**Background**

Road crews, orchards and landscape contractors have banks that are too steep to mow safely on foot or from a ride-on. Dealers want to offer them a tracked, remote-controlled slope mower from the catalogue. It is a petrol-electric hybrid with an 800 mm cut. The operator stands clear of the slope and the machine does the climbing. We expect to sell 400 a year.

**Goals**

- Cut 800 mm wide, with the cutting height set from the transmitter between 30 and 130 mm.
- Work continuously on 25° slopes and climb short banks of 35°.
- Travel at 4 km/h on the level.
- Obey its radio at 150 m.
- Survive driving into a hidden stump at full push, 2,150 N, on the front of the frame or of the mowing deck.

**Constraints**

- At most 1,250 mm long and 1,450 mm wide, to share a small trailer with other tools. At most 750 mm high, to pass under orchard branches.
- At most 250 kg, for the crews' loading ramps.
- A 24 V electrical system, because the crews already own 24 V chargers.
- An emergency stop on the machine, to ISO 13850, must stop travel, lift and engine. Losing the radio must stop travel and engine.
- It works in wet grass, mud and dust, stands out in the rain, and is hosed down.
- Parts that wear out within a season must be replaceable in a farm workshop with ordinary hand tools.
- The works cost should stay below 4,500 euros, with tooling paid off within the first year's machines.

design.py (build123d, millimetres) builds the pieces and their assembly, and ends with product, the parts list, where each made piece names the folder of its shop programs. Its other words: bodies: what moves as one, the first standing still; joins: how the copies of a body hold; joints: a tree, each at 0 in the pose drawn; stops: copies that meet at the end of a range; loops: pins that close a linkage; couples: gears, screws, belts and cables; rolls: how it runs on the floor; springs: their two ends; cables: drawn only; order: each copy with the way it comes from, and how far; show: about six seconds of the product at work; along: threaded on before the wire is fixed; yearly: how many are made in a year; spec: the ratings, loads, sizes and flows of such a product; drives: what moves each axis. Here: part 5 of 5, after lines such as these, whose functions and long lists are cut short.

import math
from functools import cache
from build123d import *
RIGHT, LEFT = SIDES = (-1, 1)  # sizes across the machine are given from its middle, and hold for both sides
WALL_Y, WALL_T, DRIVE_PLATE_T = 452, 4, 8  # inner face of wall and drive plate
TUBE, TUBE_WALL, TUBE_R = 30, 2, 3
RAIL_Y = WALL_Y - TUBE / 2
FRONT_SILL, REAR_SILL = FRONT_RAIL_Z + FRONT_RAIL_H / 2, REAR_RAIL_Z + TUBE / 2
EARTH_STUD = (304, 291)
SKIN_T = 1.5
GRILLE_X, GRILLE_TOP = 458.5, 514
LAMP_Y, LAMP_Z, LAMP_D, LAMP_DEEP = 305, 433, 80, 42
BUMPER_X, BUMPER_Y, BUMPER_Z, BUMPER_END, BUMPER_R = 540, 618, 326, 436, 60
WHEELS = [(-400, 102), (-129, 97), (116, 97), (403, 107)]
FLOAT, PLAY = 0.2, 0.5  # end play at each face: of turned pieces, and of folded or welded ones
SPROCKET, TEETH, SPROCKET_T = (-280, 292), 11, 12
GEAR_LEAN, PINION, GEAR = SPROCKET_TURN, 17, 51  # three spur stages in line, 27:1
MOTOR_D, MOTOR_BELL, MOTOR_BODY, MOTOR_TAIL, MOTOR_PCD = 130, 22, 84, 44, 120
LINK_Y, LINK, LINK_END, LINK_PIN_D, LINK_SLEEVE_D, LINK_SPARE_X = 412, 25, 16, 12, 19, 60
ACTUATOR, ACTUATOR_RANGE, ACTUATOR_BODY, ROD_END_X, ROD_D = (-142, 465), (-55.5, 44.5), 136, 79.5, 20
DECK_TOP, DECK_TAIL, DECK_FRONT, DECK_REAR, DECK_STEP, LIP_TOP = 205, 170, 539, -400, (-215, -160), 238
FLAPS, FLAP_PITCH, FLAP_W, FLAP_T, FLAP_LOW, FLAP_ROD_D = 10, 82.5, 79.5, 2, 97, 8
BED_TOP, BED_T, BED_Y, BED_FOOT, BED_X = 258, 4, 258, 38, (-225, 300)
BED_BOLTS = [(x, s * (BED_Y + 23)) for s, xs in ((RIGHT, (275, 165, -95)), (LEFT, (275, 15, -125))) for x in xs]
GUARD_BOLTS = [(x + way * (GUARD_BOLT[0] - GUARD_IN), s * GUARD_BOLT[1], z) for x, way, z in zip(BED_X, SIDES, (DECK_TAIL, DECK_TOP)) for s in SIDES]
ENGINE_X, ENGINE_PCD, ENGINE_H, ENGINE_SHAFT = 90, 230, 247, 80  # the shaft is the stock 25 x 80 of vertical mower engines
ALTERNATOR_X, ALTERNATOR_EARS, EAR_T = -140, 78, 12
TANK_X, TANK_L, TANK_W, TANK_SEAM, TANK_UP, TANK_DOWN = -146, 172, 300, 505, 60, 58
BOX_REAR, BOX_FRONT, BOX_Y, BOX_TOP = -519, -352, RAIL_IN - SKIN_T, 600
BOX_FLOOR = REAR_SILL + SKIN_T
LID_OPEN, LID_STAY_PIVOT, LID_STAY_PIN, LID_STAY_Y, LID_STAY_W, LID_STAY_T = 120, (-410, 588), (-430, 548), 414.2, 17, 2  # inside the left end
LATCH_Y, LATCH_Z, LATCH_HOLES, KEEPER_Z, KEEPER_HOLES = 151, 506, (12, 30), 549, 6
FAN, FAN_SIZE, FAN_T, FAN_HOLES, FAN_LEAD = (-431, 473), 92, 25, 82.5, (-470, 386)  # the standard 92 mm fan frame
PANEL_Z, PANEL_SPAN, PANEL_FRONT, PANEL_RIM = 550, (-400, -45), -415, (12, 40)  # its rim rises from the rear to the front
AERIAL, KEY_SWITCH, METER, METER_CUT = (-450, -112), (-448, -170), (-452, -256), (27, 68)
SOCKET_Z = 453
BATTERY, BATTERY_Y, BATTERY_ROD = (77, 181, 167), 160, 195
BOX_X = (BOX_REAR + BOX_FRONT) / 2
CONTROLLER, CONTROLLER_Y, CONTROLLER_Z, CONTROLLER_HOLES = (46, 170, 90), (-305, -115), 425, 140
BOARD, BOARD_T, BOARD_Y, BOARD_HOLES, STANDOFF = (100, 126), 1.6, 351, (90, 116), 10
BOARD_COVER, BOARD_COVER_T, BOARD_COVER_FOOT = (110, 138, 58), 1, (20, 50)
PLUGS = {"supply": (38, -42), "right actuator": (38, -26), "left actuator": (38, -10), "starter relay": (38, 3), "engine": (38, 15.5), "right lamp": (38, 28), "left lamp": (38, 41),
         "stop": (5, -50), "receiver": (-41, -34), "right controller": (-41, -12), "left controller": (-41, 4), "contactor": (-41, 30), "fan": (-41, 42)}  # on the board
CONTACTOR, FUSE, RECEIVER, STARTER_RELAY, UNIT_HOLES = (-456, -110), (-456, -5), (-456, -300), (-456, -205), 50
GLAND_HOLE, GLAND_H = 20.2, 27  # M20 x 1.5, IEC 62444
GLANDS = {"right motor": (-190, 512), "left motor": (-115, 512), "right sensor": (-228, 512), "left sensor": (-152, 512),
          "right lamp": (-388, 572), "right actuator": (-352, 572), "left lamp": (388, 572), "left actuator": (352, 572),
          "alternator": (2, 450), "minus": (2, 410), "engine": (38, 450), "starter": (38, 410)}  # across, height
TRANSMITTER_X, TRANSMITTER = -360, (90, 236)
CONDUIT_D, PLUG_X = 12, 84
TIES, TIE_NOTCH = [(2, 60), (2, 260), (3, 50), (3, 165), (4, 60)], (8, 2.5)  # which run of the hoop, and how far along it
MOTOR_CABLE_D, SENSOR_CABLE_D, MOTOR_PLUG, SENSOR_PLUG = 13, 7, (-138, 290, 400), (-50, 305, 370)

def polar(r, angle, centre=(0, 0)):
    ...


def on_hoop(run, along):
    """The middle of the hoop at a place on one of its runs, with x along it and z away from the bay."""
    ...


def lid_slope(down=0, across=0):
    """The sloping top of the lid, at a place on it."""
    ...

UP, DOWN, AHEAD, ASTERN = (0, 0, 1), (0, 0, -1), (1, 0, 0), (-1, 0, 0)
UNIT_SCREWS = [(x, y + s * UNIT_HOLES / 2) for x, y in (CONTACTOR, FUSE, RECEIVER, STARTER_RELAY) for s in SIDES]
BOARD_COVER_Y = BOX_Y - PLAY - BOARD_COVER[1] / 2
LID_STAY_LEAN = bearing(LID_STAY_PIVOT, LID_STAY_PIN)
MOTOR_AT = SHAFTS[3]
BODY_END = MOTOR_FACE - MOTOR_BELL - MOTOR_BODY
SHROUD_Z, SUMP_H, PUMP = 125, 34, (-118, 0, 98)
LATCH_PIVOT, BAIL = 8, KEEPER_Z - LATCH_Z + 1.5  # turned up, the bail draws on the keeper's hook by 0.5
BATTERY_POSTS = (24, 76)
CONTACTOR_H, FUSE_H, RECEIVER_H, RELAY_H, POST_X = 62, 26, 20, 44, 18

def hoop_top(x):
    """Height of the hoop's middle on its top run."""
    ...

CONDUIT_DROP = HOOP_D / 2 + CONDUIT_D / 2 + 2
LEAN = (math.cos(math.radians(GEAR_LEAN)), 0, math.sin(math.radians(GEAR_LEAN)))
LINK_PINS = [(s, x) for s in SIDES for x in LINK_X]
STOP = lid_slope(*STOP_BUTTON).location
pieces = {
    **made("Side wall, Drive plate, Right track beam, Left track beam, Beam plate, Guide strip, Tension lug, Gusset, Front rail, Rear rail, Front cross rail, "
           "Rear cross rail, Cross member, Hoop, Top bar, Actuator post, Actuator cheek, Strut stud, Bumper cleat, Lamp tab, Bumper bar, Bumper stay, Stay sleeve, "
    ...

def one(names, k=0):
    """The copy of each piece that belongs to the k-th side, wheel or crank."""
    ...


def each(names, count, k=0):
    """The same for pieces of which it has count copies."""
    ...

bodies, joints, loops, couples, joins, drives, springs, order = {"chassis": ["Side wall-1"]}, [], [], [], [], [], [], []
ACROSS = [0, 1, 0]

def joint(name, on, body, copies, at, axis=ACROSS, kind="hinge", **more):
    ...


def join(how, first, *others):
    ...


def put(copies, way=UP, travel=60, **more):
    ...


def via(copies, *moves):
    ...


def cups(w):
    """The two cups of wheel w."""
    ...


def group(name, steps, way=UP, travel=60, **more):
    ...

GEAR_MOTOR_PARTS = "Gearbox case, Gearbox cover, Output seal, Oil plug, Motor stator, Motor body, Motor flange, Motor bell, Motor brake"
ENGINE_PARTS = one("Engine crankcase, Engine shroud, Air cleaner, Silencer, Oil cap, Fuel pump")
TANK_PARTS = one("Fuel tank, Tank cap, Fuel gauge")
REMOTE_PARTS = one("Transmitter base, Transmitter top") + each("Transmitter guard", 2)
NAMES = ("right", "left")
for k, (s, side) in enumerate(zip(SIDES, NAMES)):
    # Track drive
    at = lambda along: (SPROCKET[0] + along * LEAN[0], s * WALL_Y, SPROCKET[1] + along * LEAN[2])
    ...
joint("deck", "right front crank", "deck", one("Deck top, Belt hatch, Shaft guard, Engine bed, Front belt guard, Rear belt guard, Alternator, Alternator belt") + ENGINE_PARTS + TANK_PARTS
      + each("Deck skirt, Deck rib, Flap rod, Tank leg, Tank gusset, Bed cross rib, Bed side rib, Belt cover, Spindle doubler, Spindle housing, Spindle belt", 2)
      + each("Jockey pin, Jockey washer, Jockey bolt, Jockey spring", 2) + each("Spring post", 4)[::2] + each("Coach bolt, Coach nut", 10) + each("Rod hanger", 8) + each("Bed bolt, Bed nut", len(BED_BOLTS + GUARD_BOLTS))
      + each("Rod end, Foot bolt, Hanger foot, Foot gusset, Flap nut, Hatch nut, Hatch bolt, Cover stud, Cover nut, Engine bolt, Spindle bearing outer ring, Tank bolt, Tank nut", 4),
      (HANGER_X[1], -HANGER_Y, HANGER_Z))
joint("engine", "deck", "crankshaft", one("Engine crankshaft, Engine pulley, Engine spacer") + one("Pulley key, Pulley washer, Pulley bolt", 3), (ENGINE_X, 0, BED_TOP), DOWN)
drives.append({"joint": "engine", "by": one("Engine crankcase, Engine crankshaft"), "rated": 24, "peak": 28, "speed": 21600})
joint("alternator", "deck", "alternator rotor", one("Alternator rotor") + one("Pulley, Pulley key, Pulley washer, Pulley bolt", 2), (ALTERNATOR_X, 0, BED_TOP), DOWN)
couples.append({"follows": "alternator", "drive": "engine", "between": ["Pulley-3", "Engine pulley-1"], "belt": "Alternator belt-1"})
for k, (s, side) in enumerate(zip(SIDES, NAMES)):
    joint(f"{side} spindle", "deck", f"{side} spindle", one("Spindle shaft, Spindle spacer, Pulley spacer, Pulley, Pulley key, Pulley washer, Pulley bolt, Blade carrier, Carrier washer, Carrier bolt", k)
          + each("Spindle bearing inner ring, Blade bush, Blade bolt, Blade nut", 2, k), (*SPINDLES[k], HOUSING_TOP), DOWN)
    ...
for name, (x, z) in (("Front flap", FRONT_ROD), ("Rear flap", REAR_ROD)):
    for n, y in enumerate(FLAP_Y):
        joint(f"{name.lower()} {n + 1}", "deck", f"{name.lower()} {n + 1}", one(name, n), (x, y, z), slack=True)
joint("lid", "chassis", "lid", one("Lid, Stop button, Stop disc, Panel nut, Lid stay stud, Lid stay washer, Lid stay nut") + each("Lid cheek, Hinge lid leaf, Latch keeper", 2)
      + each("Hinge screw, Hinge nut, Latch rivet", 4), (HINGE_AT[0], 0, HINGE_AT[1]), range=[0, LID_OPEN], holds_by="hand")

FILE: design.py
joint("lid stay", "lid", "lid stay", one("Lid stay"), (LID_STAY_PIVOT[0], LID_STAY_Y, LID_STAY_PIVOT[1]))
loops.append({"between": ["lid stay", "chassis"], "type": "slot", "at": [LID_STAY_PIN[0], LID_STAY_Y, LID_STAY_PIN[1]], "axis": ACROSS,
              "along": [math.cos(math.radians(LID_STAY_LEAN)), 0, math.sin(math.radians(LID_STAY_LEAN))]})
for k, (s, side) in enumerate(zip(SIDES, NAMES)):
    joint(f"{side} latch", "chassis", f"{side} latch", one("Latch lever", k), (BOX_REAR - LATCH_PIVOT, s * LATCH_Y, LATCH_Z), range=[0, 130], holds_by="hand")
joint("transmitter", "chassis", "transmitter", REMOTE_PARTS, (TRANSMITTER_X, 0, BOX_TOP), UP, "slide", range=[0, 250], loose=True)

join("weld", "Box shell-1", "Box front-1", "Fan end-1", "Vent end-1", "Rear cross rail-1", *each("Battery stop, Panel bearer", 2))
join("weld", "Box front-1", "Fan end-1", "Vent end-1", *each("Panel bearer", 2))
join("weld", "Grille-1", "Front cross rail-1")
join("weld", "Lid-1", *each("Lid cheek", 2))
join("weld", "Deck top-1", *each("Deck skirt", 2), *each("Hanger foot", 4), *each("Rod hanger", 8))
join("press", "Deck top-1", *each("Hatch nut, Cover stud", 4))
join("weld", "Belt hatch-1", "Shaft guard-1")
join("weld", "Engine bed-1", *one("Front belt guard, Rear belt guard"), *each("Tank leg, Bed cross rib", 2))
join("press", "Box shell-1", *each("Standoff", 4), *each("Board cover stud", 2))
join("press", "Vent end-1", "Lid stay pin nut-1", *each("Filter nut", 4))
join("press", "Lid cheek-2", "Lid stay stud-1")
for k in (0, 1):
    join("press", f"Panel bearer-{k + 1}", *each("Bearer nut", 2, k))
join("press", "Lid-1", *each("Hinge nut", 4))
join("press", "Box front-1", *each("Hinge nut", 4, 1))
join("snap", "Voltmeter-1", "Switch panel-1")
join("snap", "Fan end-1", "Fan grommet-1")

# Order of assembly. First the chassis: each side frame is welded flat, then the two are joined by the cross tubes.
for k, (s, side) in enumerate(zip(SIDES, NAMES)):
    out, inward = (0, s, 0), (0, -s, 0)
    beam = [put(f"{side.title()} track beam-1"), put(one("Beam plate", k), DOWN), put(each("Guide strip", 4, k) + one("Tension lug", 2 * k), out), put(one("Tension lug", 2 * k + 1), inward)]
    frame = [put(one("Side wall", k)), put(one("Drive plate", k), out), put(one("Front rail, Rear rail", k), inward), put(each("Bumper cleat", 2, k), out),
             put(one("Actuator post, Strut stud", k), inward), put(each("Actuator cheek", 2, k), UP, 80), put(one("Link stop", k), AHEAD), put(one("Hoop", k)),
             *group(f"{side} beam", beam, out), put(each("Gusset", 2, k), out)]
    order += group(f"{side} frame", frame, out)
    if s == RIGHT:
        order += [put(one("Cross member, Front cross rail, Rear cross rail, Top bar"), (0, 1, 0))]
box = [put("Box shell-1"), put(each("Standoff", 4) + each("Board cover stud", 2), DOWN, 12), put(each("Battery stop", 2))]
for k, side in enumerate(NAMES):
    box += group(f"{side} bearer", [put(one("Panel bearer", k)), put(each("Bearer nut", 2, k), DOWN, 10)], AHEAD)
box += [*group("box front", [put("Box front-1"), put(each("Hinge nut", 4, 1), ASTERN, 10)], AHEAD), put("Fan end-1", (0, -1, 0)),
        *group("vent end", [put("Vent end-1"), put(each("Filter nut", 4) + one("Lid stay pin nut"), (0, -1, 0), 10)], (0, 1, 0))]
order += [*group("box", box, UP, 300), *group("grille", [put("Grille-1"), put(each("Lamp tab", 2), ASTERN)], UP, 200), put("Hood-1", UP, 150),
          put("Earth bolt-1", (0, -1, 0), 25), put("Earth nut-1", (0, 1, 0), 20)]

# The electrical box is filled and wired from above while the bay in front of it is empty; the switch panel goes in last.
lid = [put("Lid-1"), put("Lid cheek-1", DOWN), *group("left cheek", [put("Lid cheek-2"), put("Lid stay stud-1", (0, 1, 0), 20)], DOWN),
       put(each("Latch keeper", 2), ASTERN), put(each("Latch rivet", 4), ASTERN, 10),
       put(each("Hinge nut", 4), DOWN, 10), put(each("Hinge lid leaf, Hinge box leaf", 2)), put(each("Hinge screw", 4), UP, 10),
       put("Stop disc-1", lid_slope().z_dir), put("Stop button-1", lid_slope().z_dir), put("Panel nut-1", -lid_slope().z_dir),
       *[put(copy, (0, -1, 0), 20) for copy in one("Lid stay washer, Lid stay, Lid stay nut")]]
panel = [put("Switch panel-1"), put(one("Key switch, Aerial, Voltmeter, Meter gasket")), put(["Panel nut-2", "Panel nut-3"], DOWN)]
order += [put(each("Gland", len(GLANDS)), AHEAD, 10), via(each("Gland nut", len(GLANDS)), (-14, 0, 0), (0, 0, 250)),
          put("Fan grommet-1", (0, -1, 0), 10), put(each("Latch base, Latch lever", 2), ASTERN), put(each("Latch rivet", 4, 1), AHEAD, 10),
          put("Fan-1", (0, -1, 0)), put("Fan guard-1", (0, -1, 0)), put(each("Fan screw", 4), (0, -1, 0), 40), via(each("Fan nut", 4), (0, 10, 0), (0, 0, 250)),
          put("Charging socket-1", ASTERN), via("Panel nut-4", (35, 0, 0), (0, 0, 250)),
          put(one("Receiver, Starter relay, Contactor, Fuse box"), UP, 260), put(each("Unit screw", 4 + len(UNIT_SCREWS))[4:], DOWN, 12),
          via("Motor controller-2", (-10, 0, 0), (0, -45, 0), (0, 0, 260)), via("Motor controller-1", (-10, 0, 0), (0, 17, 0), (0, 0, 260)), put(each("Unit screw", 4), AHEAD, 12),
          put("Control board-1", UP, 250), put(each("Board screw", 4), UP, 10), via("Board cover-1", (0, 0, 9.5), (0, -12, 0), (0, 0, 250)), put(each("Board cover nut", 2), UP, 12),
          put("Battery-1", UP, 250), put("Battery-2", UP, 250), put("Battery bar-1", UP, 100), put(each("Battery rod", 2), UP, 250), put(each("Battery nut", 2), DOWN, 15), put(each("Battery nut", 2, 1), UP, 100),
          *group("switch panel", panel, UP, 120), put(each("Panel washer", 4), UP, 5), put(each("Panel screw", 4), UP, 12),
          *group("lid", lid, UP, 200), put(each("Hinge screw", 4, 1), AHEAD, 10), put("Lid stay pin-1", (0, 1, 0), 25),
          via("Lid stay nut-2", (0, -15, 0), (0, 0, FAN[1] - LID_STAY_PIN[1]), (0, 100, 0)), put("Vent filter-1", (0, 1, 0)), put(each("Filter screw", 4), (0, 1, 0), 20),
          *[put(one("Lamp body, Lamp lens", k), ASTERN) for k in (0, 1)], put(each("Lamp washer", 2), DOWN, 5), put(each("Lamp bolt", 2), DOWN, 18)]

# Wheels, gear motors and the lift, whose cranks take their rod ends on the bench
for k, (s, side) in enumerate(zip(SIDES, NAMES)):
    out, inward = (0, s, 0), (0, -s, 0)
    for n in range(len(WHEELS)):
        w, fixed = 4 * k + n, 3 * k + n
        wheel = [put(one("Wheel hub", w)), put(cups(w)[0], out), put(cups(w)[1], inward),
                 put(one("Wheel bearing outer ring, Wheel bearing inner ring", 2 * w), out), put(one("Bearing spacer", w), inward, 110),
                 put(one("Wheel bearing outer ring, Wheel bearing inner ring", 2 * w + 1), inward)]
        wheel += [put(spacer, way) for spacer, way in zip(each("Axle spacer", 2, fixed) if n < 3 else each("Idler spacer", 2, k), (out, inward))]
        order += group(f"{side} wheel {n + 1}", wheel, DOWN, 160)
        if n < 3:
            order += [put(one("Axle bolt", fixed), out, 180), put(one("Axle nut", fixed), inward, 35)]
    order += [put(one("Idler axle", k), out, 150)]
    for t, way in ((2 * k, out), (2 * k + 1, inward)):
        screw = [put(one("Tension angle", t)), put(one("Tension screw", t), ASTERN), put(one("Tension nut", 2 * t), ASTERN, 80)]
        order += [{"group": f"tensioner {t + 1}", "steps": screw}, put(f"@tensioner {t + 1}", AHEAD, 200), put(one("Idler bolt", t), way, 25), put(one("Tension nut", 2 * t + 1), ASTERN)]
    sprocket = [put(one("Sprocket hub", k)), put(one("Sprocket", k), inward), put(each("Hub bolt", 4, k), out, 45), put(each("Hub nut", 4, k), inward, 25)]
    order += [put(one(GEAR_MOTOR_PARTS + ", Output gear shaft, Slow countershaft, Fast countershaft, Motor rotor", k) + each("Output bearing, Motor bearing, Motor screw", 2, k), inward, 150),
              put(each("Gearbox bolt", 4, k), out, 30), put(one("Hub key", k), LEAN, 10), *group(f"{side} sprocket", sprocket, out, 90),
              put(one("Hub washer", k), out, 30), put(one("Castle nut", k), out, 30), put(one("Split pin", k), LEAN, 40),
              put(each("Crank pin", 2, k), inward, 35), put(each("Crank bolt", 2, k), out, 30)]
    for c in (2 * k, 2 * k + 1):
        crank = [put(one("Bell crank", c)), put(one("Crank hub, Link pin", c), out), put(one("Crank bush", c), inward),
                 put(one("Hanger bolt", c), out), put(one("Hanger washer", c), inward), put(one("Rod end, Rod end ball", c), inward), put(one("Hanger nut", c), inward)]
        order += [*group(f"crank {c + 1}", crank, inward, 80), put(one("Crank circlip", c), inward, 10)]
    link = [put(one("Long link", k)), put(each("Link sleeve", 2, k) + one("Strut sleeve", k), out), put(one("Saddle", k)), put(each("Link bush", 2, k), out),
            put(one("Strut bolt", k), out), put(one("Strut thin nut", k), inward)]
    actuator = [put(one("Actuator housing, Actuator rod", k)), put(one("Spring rod", k), AHEAD), put(one("Spring washer", 2 * k), AHEAD, 140), put(one("Cushion spring", 2 * k), AHEAD, 140),
                put(one("Pivot block", k), AHEAD, 100), put(one("Cushion spring", 2 * k + 1), AHEAD, 70), put(one("Spring washer", 2 * k + 1), AHEAD, 30), put(one("Spring nut", k), AHEAD, 30)]
    order += [*group(f"{side} link", link, out, 60), put(each("Link washer", 2, k), out, 20), put(each("Link bolt", 2, k), out, 20),
              via(one("Gas spring tube, Gas spring rod", k), (0, -25 * s, 0), (0, 0, 130), (0, 350 * s, 0)), put(each("Strut nut", 2, k), inward),
              *group(f"{side} actuator", actuator, UP, 50), put(one("Actuator bolt", k), out, 55), put(one("Actuator washer", k), inward, 25), put(one("Actuator nut", k), inward, 25)]
    for name in ("Trunnion sleeve", "Trunnion bolt"):
        order += [put(one(name, 2 * k), out), put(one(name, 2 * k + 1), inward)]

# The deck is built on a bench. It is raised into the chassis until its four sockets stand on the rod ends, and bolted from below.
deck = [put("Deck top-1"), put(each("Hatch nut", 4), UP, 10), put(each("Cover stud", 4), DOWN, 20), put("Deck skirt-1", (0, -1, 0)), put("Deck skirt-2", (0, 1, 0)),
        put(each("Hanger foot", 4) + each("Jockey pin", 2) + each("Spring post", 4)[::2]), put(each("Deck rib", 2) + each("Foot gusset", 4), UP, 110),
        put(each("Rod hanger", 8) + each("Spindle doubler", 2), DOWN),
        put(each("Front flap, Rear flap", FLAPS), DOWN, 120), put(each("Flap rod", 2), (0, -1, 0), 870), put(["Flap nut-1", "Flap nut-3"], (0, -1, 0), 20), put(["Flap nut-2", "Flap nut-4"], (0, 1, 0), 20)]

for k, side in enumerate(NAMES):
    spindle = [put(one("Spindle housing", k)), put(one("Spindle bearing outer ring, Spindle bearing inner ring", 2 * k), DOWN), put(one("Spindle spacer", k), UP, 70),
               put(one("Spindle bearing outer ring, Spindle bearing inner ring", 2 * k + 1)), put(one("Spindle shaft", k), DOWN, 120)]
    cutter = [put(one("Blade carrier", k)), put(each("Blade", 2, k), DOWN), put(each("Blade bush", 2, k), DOWN), put(each("Blade bolt", 2, k), DOWN), put(each("Blade nut", 2, k))]
    jockey = [put(one("Jockey arm", k)), put(one("Jockey stud", k) + one("Link sleeve", len(LINK_PINS) + k) + one("Spring post", 2 * k + 1)), put(one("Jockey bush", k)),
              put(one("Jockey hub, Jockey wheel", k)), put(one("Jockey nut", k))]
    deck += [*group(f"{side} spindle", spindle, DOWN, 150), put(each("Coach bolt", 4, k), UP, 35), put(each("Coach nut", 4, k), DOWN, 100), put(one("Pulley spacer", k)), put(one("Pulley key", k), AHEAD, 10),
             put(one("Pulley", k)), put(one("Pulley washer", k)), put(one("Pulley bolt", k)),
             *group(f"{side} cutter", cutter, DOWN), put(one("Carrier washer", k), DOWN), put(one("Carrier bolt", k), DOWN),
             *group(f"{side} jockey", jockey), put(one("Jockey washer", k)), put(one("Jockey bolt", k)), put(one("Jockey spring", k))]
power = [put("Engine bed-1"), put(one("Front belt guard, Rear belt guard"), DOWN), put(each("Tank leg, Bed cross rib", 2)), put(each("Bed side rib", 2)),
         put("Tank gusset-1", (0, -1, 0)), put("Tank gusset-2", (0, 1, 0)), put(ENGINE_PARTS + one("Engine crankshaft"), UP, 100),
         put(one("Alternator, Alternator rotor")), put(each("Engine bolt", 4) + each("Coach bolt", 2, 4), DOWN, 35), put(each("Coach nut", 2, 4), UP, 140),
         put(each("Pulley key", 2, 1), AHEAD, 10), put(["Pulley-3", "Engine pulley-1"], DOWN, 90), put("Engine spacer-1", DOWN), put(each("Pulley washer", 2, 1), DOWN), put(each("Pulley bolt", 2, 1), DOWN),
         {"put": ["Alternator belt-1"], "in_place": "wound"},
         put(TANK_PARTS), put(each("Tank bolt", 4), UP, 20), put(each("Tank nut", 4), DOWN, 15)]
deck += [*group("power unit", power, UP, 150), put(each("Bed bolt", len(BED_BOLTS)), UP, 25),
         *[via(each("Bed bolt", 2, len(BED_BOLTS) // 2 + k), (0, 0, 25), (100 * way, 0, 0), (0, 0, 100)) for k, way in enumerate(SIDES)],
         put(each("Bed nut", len(BED_BOLTS + GUARD_BOLTS)), DOWN, 20), {"put": each("Spindle belt", 2), "in_place": "wound"},
         *[via(one("Belt cover", k), (0, 0, 16), (0, 20 * s, 0), (0, 0, 30), (0, 150 * s, 0), (0, 0, 100)) for k, s in enumerate(SIDES)], put(each("Cover nut", 4), UP, 15),
         *group("hatch", [put("Belt hatch-1"), put("Shaft guard-1", DOWN)], DOWN), put(each("Hatch bolt", 4), DOWN, 15)]
order += [*group("deck", deck, DOWN, 620), put(each("Foot bolt", 4), DOWN, 130)]

# Tracks, bumper and harness
order += [{"put": each("Track", 2), "in_place": "wound"}, *group("bumper", [put("Bumper bar-1"), put(each("Bumper stay", 2), ASTERN), put(each("Stay sleeve", 4))], AHEAD, 130),
          put(each("Bumper washer", 4), UP, 10), put(each("Bumper bolt", 4), UP, 65), put(each("Bumper nut", 4), DOWN, 20), put("Lamp plug-1", (0, -1, 0)), put("Lamp plug-2", (0, 1, 0)),
          put(each("Motor plug, Sensor plug", 2), UP, 300), {"put": each("Cable tie", 2 * len(TIES)), "in_place": "tied"}, put(REMOTE_PARTS)]

# Supply rails
#   24 V traction: two 12 V 20 Ah batteries in series, charged by the 28 V 90 A alternator; 125 A fuse, 200 A contactor, 16 mm2, to the two motor controllers.
#     Both motors at their peak draw 220 A, which fuse and contactor bear for a minute. The alternator feeds in behind the 125 A fuse, and the charging socket behind a 10 A fuse of its own.
#   24 V control: 10 A fuse, key switch, control board; 5 V, 0.1 A from the board's regulator for its processor and the receiver.
#   24 V run: the control rail behind the stop button's NC contact, 8.5 A, 2 x 1.5 mm2. It feeds the coils and contacts of all five relays, and the contactor's coil.
#   12 V starter: from the lower battery to the starter relay in the box, 10 mm2; the lead to the engine is live only while it cranks. It returns by the alternator's 16 mm2 minus lead.
#   The chassis is bonded to the engine bed, on bare metal at both ends. The box is ventilated and drained; the board is varnished and roofed.
# Loads and inputs
#   Track motors: one controller each (50 A, 110 A peak, brake output), by the orange silicone cable, 3 x 6 mm2; throttle and direction from the board.
#   Their Hall sensors and brakes: from the same controllers, by a screened lead of 7 x 0.5 mm2. Both leads have a plug beside the motor.
#   Lift actuators, 2 x 3 A: reversing relays K1 and K2, each by its conduit. Lamps, 2 x 0.5 A: relay K3, by the conduit under the hoop. Fan, 0.13 A: on with the key.
#   Starter relay's coil, 0.8 A: relay K4. Ignition: earthed by relay K5, through the engine harness, unless the radio link is up and the stop button is out.
#   Stop button: it opens the run rail, so that it cuts both tracks, both lifts, the starter and the engine, and the brakes fall in.


def cable(d, finish, *way):
    """A cable through points (x, y, z) of the chassis, or (body, x, y, z)."""
    owners, points = zip(*[(p[0], Vector(p[1:])) if isinstance(p[0], str) else ("chassis", Vector(p)) for p in way])
    legs = [(b - a) / (b - a).length ** 2 for a, b in zip(points, points[1:])]  # at a point, the shorter leg counts for more
    heading = [way.normalized() for way in (legs[0], *[a + b for a, b in zip(legs, legs[1:])], legs[-1])]
    return {"d": d, "finish": finish, "through": [[body, list(p), list(h)] for body, p, h in zip(owners, points, heading)]}


def plug(name, x):
    """From a plug on the board, out under the end of its cover in the lane x, and up beside the batteries."""
    at, y, z = BOX_X + PLUGS[name][0], BOARD_Y + PLUGS[name][1], REAR_SILL + STANDOFF + BOARD_T
    mouth, lane = BOARD_COVER_Y - BOARD_COVER[1] / 2, BOX_FLOOR + BOARD_COVER[2] - 18
    return [(at, y, z), (at, y - 1, z + 10), ((at + x) / 2, max(y - 24, mouth + 8), lane - 2), (x, mouth - 4, lane + 5), (x, mouth - 18, lane + 34)]


def gland(name):
    return [(BOX_FRONT + dx, *GLANDS[name]) for dx in (-14, -8, GLAND_H - 4, GLAND_H + 3)]


def post(unit, high, end):
    return unit[0], unit[1] + end * POST_X, BOX_FLOOR + high + 12


def pole(battery, end):
    return BOX_X + battery * (BATTERY[0] / 2 + FLOAT + BATTERY_POSTS[0]), BATTERY_Y + end * BATTERY_POSTS[1], BOX_FLOOR + BATTERY[2] + 6


def above(point, rise):
    return point[0], point[1], point[2] + rise


def over_batteries(x, z):
    return [(x, BATTERY_Y + BATTERY[1] / 2 + 15, z), (x, BATTERY_Y, z + 3), (x, BATTERY_Y - BATTERY[1] / 2 - 10, z)]


RED, DARK, ORANGE = "red rubber", "black rubber", "#e8602c rubber"
PLUS, MINUS = pole(-1, -1), pole(1, -1)
FUSE_IN, FUSE_OUT = post(FUSE, FUSE_H, 1), post(FUSE, FUSE_H, -1)
CHARGE_FUSE, KEY_FUSE = [(FUSE[0] + s * POST_X, FUSE[1], FUSE_IN[2]) for s in SIDES]
MAIN_IN, MAIN_OUT = post(CONTACTOR, CONTACTOR_H, 1), post(CONTACTOR, CONTACTOR_H, -1)
RELAY_IN, RELAY_OUT = post(STARTER_RELAY, RELAY_H, 1), post(STARTER_RELAY, RELAY_H, -1)
ALTERNATOR_MINUS, ALTERNATOR_PLUS = [("deck", ALTERNATOR_X - 66, 0, z) for z in (300, 345)]
CONTROLLER_X, CONTROLLER_TOP = BOX_FRONT - SKIN_T - 30, CONTROLLER_Z + CONTROLLER[2] / 2
MOTOR_Y = WALL_Y + BODY_END - 10
PUMP_IN, PUMP_OUT = [(ENGINE_X + PUMP[0] - 9, 36, BED_TOP + PUMP[2] + d) for d in (8, -8)]
FUEL_HOSES = [[(-100, 110, TANK_SEAM - TANK_DOWN), (-100, 110, 425), (-78, 102, 386), (-44, 76, 367), (PUMP_IN[0], 48, PUMP_IN[2]), PUMP_IN],
              [PUMP_OUT, (PUMP_OUT[0], 60, PUMP_OUT[2]), (-18, 142, 350), (60, 180, 355), (130, 142, 353), (200, 125, 353), (ENGINE_X + 148, 125, 353)]]
SWITCH_FOOT, STOP_FOOT = (*KEY_SWITCH, PANEL_Z - 42), tuple((STOP * Pos(0, 0, -45)).position)


def terminal(k, along):
    return CONTROLLER_X, CONTROLLER_Y[k] + along, CONTROLLER_TOP


def on_deck(*points):
    return [("deck", *p) for p in points]


def sided(s, *points):
    return [(x, s * y, z) for x, y, z in points]


def on_motor(angle, off):
    x, z = polar(MOTOR_D / 2 + 1 + off, angle, polar(MOTOR_AT, GEAR_LEAN, SPROCKET))
    return x, MOTOR_Y, z


cables = [
    cable(8, DARK, pole(-1, 1), (-490, 236, 556), (BOX_X, 236, 570), (-381, 236, 556), pole(1, 1)),
    cable(8, RED, PLUS, (-496, 66, 540), (-487, 40, 531), (-470, 32, 494), (-457, 19, 440), FUSE_IN),
    cable(8, RED, FUSE_OUT, (-460, -21, 435), (-456, -49, 470), (-456, -84, 458), MAIN_IN),
    *[cable(8, RED, MAIN_OUT, (-454, MAIN_OUT[1] + 3 * s, 458), (-428, MAIN_OUT[1] + 38 * s, 500), (-395, CONTROLLER_Y[k] + 72 - 14 * s, 510), above(terminal(k, 72), 19), terminal(k, 72))
      for k, s in enumerate(SIDES)],
    *[cable(8, DARK, MINUS, (-362, 72, 558), (-365, 2, 569), (-408 + 10 * k, -46, 531), (-406 + 10 * k, CONTROLLER_Y[k] + 50, 518), (-390, CONTROLLER_Y[k] - 8, 517),
            above(terminal(k, -30), 24), terminal(k, -30)) for k in (0, 1)],
    cable(4, RED, KEY_FUSE, (-436, -8, 425), (-422, -60, 448), (-418, -135, 462), (-441, -167, 478), above(SWITCH_FOOT, -14), SWITCH_FOOT),
    cable(6, DARK, *plug("supply", -404), *over_batteries(-404, 545), (-421, -4, 515), (-440, -126, 466), above(SWITCH_FOOT, -15), SWITCH_FOOT),
    cable(4, DARK, *plug("supply", -397), *over_batteries(-396, 545)[:2], (-372, 92, 554), above(MINUS, 10), MINUS),
    cable(3, DARK, SWITCH_FOOT, above(SWITCH_FOOT, -14), (-450, -220, 490), (*METER, PANEL_Z - 40), (*METER, PANEL_Z - 22)),
    cable(5, RED, (BOX_REAR + 26, 0, SOCKET_Z), (-486, -2, 449), (-474, -5, 425), CHARGE_FUSE),
    cable(5, DARK, *plug("receiver", -470), *over_batteries(-470, 545), (-488, 6, 505), (-496, -200, 440), (-465, -310, 425), post(RECEIVER, RECEIVER_H, -1)),
    cable(3, DARK, post(RECEIVER, RECEIVER_H, -1), (-456, -300, 430), (-445, -140, 465), (*AERIAL, PANEL_Z - 45), (*AERIAL, PANEL_Z - 18)),
    *[cable(4, DARK, *plug(f"{side} controller", -464 + 5 * k), *over_batteries(-464 + 5 * k, 546), (-478 + 5 * k, 0, 512), (-430, CONTROLLER_Y[k] - 20, 494),
            above(terminal(k, -70), 16), terminal(k, -70)) for k, side in enumerate(NAMES)],
    cable(7, DARK, *plug("stop", -448), (-431, 280, 470), (-448, 284, 535), (-412, 245, 580), (-368, 165, 586),  # it crosses to the lid beside the hinge line
          ("lid", -378, 70, 590), ("lid", -380, 12, 558), ("lid", -400, 14, 520), ("lid", -434, 19, 520), ("lid", *STOP_FOOT)),
    cable(4, DARK, *plug("contactor", -476), *over_batteries(-476, 545), (-470, 30, 505), (-476, -30, 475), (-464, -50, 425), (-457, -64, 406), (CONTACTOR[0], CONTACTOR[1] + 32, BOX_FLOOR + 45)),
    cable(4, DARK, *plug("starter relay", -412), *over_batteries(-412, 545), (-440, 8, 505), (-470, -120, 470), (-468, -156, 415), (-458, -163, 394),
          (STARTER_RELAY[0], STARTER_RELAY[1] + 32, BOX_FLOOR + 30)),
    cable(4, DARK, *plug("fan", -482), *over_batteries(-482, 545), (-486, 6, 514), (-498, -150, 462), (-492, -300, 420), (FAN_LEAD[0], -400, FAN_LEAD[1]), (FAN_LEAD[0], -BOX_Y, FAN_LEAD[1]),
          (FAN_LEAD[0], -425, FAN_LEAD[1] + 1), (FAN_LEAD[0], -438, FAN_LEAD[1] + 18), (FAN_LEAD[0], -438, FAN[1] - FAN_SIZE / 2)),
    cable(8, DARK, ALTERNATOR_MINUS, *on_deck((-224, -22, 300), (-208, -78, 303), (-142, -100, 305), (-70, -70, 305), (*polar(116, 200, (ENGINE_X, 0)), 305))),
    cable(5, DARK, (BOX_REAR + 26, 0, SOCKET_Z), (-480, 12, 465), (-436, 40, 530), (-404, 58, 558), above(MINUS, 8), MINUS),
    *[cable(8, DARK, *on_deck(*hose)) for hose in FUEL_HOSES],
    cable(8, RED, pole(1, 1), (-370, 200, 552), (-375, 84, 570), (-377, 32, 539), (-416, -64, 495), (-442, -164, 465), above(RELAY_IN, 22), RELAY_IN),

    # Each lead to the deck lies in a loop, which unrolls as the deck moves 82 down or 52 up.
    cable(10, DARK, MINUS, (-383, 66, 540), (-404, 30, 520), (-412, 22, 455), (-390, 6, 416), *gland("minus"), (-294, -17, 408), (-289, -75, 400), (-286, -130, 345),
          *on_deck((-274, -80, 290), (-254, -24, 297), (-226, -2, 300)), ALTERNATOR_MINUS),
    cable(10, RED, FUSE_OUT, (-446, -21, 428), (-425, -8, 447), (-392, 2, 450), *gland("alternator"), (-293, -16, 450), (-273, -90, 444), (-268, -150, 390),
          *on_deck((-262, -95, 336), (-252, -26, 343), (-226, -2, 345)), ALTERNATOR_PLUS),
    cable(8, RED, RELAY_OUT, above(RELAY_OUT, 7), (-436, -209, 448), (-412, -177, 436), (-414, -100, 394), (-416, 5, 400), (-392, 35, 409), *gland("starter"),
          (-298, 56, 408), (-292, 120, 398), (-290, 178, 340), *on_deck((-268, 150, 285), (-215, 122, 305), (-60, 128, 310), (ENGINE_X - 63, 128, 310))),
    cable(7, DARK, *plug("engine", -390), *over_batteries(-390, 556), (-388, 30, 510), (-386, 37, 460), *gland("engine"),
          (-296, 56, 448), (-276, 120, 436), (-270, 172, 375), *on_deck((-252, 140, 318), (-205, 118, 332), (-60, 128, 335), (ENGINE_X - 63, 128, 335))),
    cable(6, "#7c9a2e rubber", (EARTH_STUD[0], -WALL_Y + 12, EARTH_STUD[1]), (EARTH_STUD[0] + 8, -418, 288), (365, -404, 284), (415, -365, 286),
          *on_deck((395, -300, 262), (325, -283, 254), (BED_BOLTS[0][0] + 6, BED_BOLTS[0][1], 240), (*BED_BOLTS[0], DECK_TOP + BED_T + 5))),
]
for k, (s, side) in enumerate(zip(SIDES, NAMES)):
    def inside(name, x):
        y = GLANDS[name][0]
        return [*plug(name, x), *([(x, 287, 541), (x, 229, 574), (x, 0, 576), (x, y + 110, 579), (x + 2, y + 35, 573)] if s == RIGHT else [(x, 284, 481), (x, y - 30, 552)]), *gland(name)[:3]]

    under = lambda run, along, sag=0: tuple(on_hoop(run, along).from_local_coords((0, s * RAIL_Y, -CONDUIT_DROP - sag)))
    at_plug = lambda dx: (PLUG_X + dx, s * RAIL_Y, hoop_top(PLUG_X) - CONDUIT_DROP - 10)
    power = ([terminal(0, 40), (CONTROLLER_X - 6, -260, 477), (CONTROLLER_X - 14, -210, 503), *gland("right motor"), (-293, -189, 494), (-286, -187, 453)],
             [terminal(1, 60), (CONTROLLER_X - 8, -61, 478), (CONTROLLER_X - 12, -97, 502), *gland("left motor"), (-289, -96, 510), (-277, -49, 506), (-312, 110, 490), (-324, 175, 455)])[k]
    sensor = ([terminal(0, 10), (CONTROLLER_X, -293, 497), (CONTROLLER_X, -237, 516), *gland("right sensor"), (-300, -219, 494), (-312, -200, 455)],
              [terminal(1, -50), (CONTROLLER_X, -156, 499), *gland("left sensor"), (-292, -136, 522), (-272, -70, 526), (-322, 110, 510), (-338, 180, 465)])[k]
    cables += [
        cable(MOTOR_CABLE_D, ORANGE, *power, *sided(s, (-312, 196, 404), (-300, 242, 351), (-222, 284, 320), (-160, 290, 324), above(MOTOR_PLUG, -36), above(MOTOR_PLUG, -18))),
        cable(MOTOR_CABLE_D, ORANGE, *sided(s, above(MOTOR_PLUG, 18), above(MOTOR_PLUG, 46), (-140, 288, 492), (-172, 272, 528), on_motor(60, 16), on_motor(60, 0))),
        cable(SENSOR_CABLE_D, DARK, *sensor, *sided(s, (-342, 208, 395), (-306, 258, 338), (-200, 310, 312), (-76, 305, 312), above(SENSOR_PLUG, -30), above(SENSOR_PLUG, -14))),
        cable(SENSOR_CABLE_D, DARK, *sided(s, above(SENSOR_PLUG, 14), above(SENSOR_PLUG, 30), (-80, 268, 446), on_motor(20, 30), on_motor(20, 0))),
        cable(6, DARK, *inside(f"{side} lamp", -404)), cable(6, DARK, *inside(f"{side} actuator", -394)),
        cable(CONDUIT_D, DARK, *gland(f"{side} lamp")[2:], (-286, s * 404, 582), (-245, s * 434, 610), under(*TIES[0]), under(2, 160, 12), under(*TIES[1]), at_plug(-40), at_plug(-18)),
        cable(CONDUIT_D, DARK, at_plug(18), at_plug(40), under(2, 460, 3), under(*TIES[2]), under(3, 108, 2), under(*TIES[3]), under(3, 215, 10), under(*TIES[4]),
              (439, s * 435, 406), (451, s * 400, 368), (425, s * 350, 360), (383, s * 330, 374), (375, s * 315, 411), (GRILLE_X - LAMP_DEEP - 14, s * LAMP_Y, LAMP_Z), (GRILLE_X - LAMP_DEEP, s * LAMP_Y, LAMP_Z)),
        cable(CONDUIT_D, DARK, *gland(f"{side} actuator")[2:], (-287, s * 368, 586), (-246, s * 404, 601), (-222, s * 414, 590), (-199, s * 416, 548), (-183, s * 414, 517),
              (f"{side} actuator", ACTUATOR[0] - 14, s * LINK_Y, ACTUATOR[1] + 38), (f"{side} actuator", ACTUATOR[0] + 4, s * LINK_Y, ACTUATOR[1] + 38)),
    ]

product = {
    "name": "Tracked remote-control slope mower, 800 mm",
    "yearly": 400,
    "pieces": pieces, "bodies": bodies, "joins": joins, "joints": joints, "loops": loops, "couples": couples, "drives": drives, "springs": springs, "cables": cables, "order": order,
    "stops": [{"joint": "lid", "at": LID_OPEN, "between": ["Lid stay-1", "Lid stay pin-1"]}],
    "rolls": {"along": [1, 0, 0], "wheels": [[f"{side} wheel 1", cups(4 * k)[0]] for k, side in enumerate(NAMES)], "driven_by": "right wheel 1"},
    "show": [{"move": {"right lift": -45, "engine": 720}, "seconds": 1.5},
             {"move": {"engine": 2520, "right track": 360, "left track": 360}, "seconds": 2.5, "steady": True},
             {"move": {"right lift": 35, "engine": 2880}, "seconds": 1.5},
             {"move": {"right track": 0, "left track": 0}, "seconds": 1.5}],
    "spec": {"grams": 250000,
             "size": [1100, 1290, 680], "volts": 24,
             "loads": [*[{"joint": f"{side} track", "newton_metres": 175} for side in NAMES],
                       *[{"on": on, "newtons": 2150, "way": list(ASTERN), "at": [x, 0, z]}  # it pushes against a stump until its tracks slip
                         for on, x, z in (("Bumper bar-1", BUMPER_X + TUBE / 2, BUMPER_Z), ("Deck top-1", DECK_FRONT, DECK_TOP))]]},
}
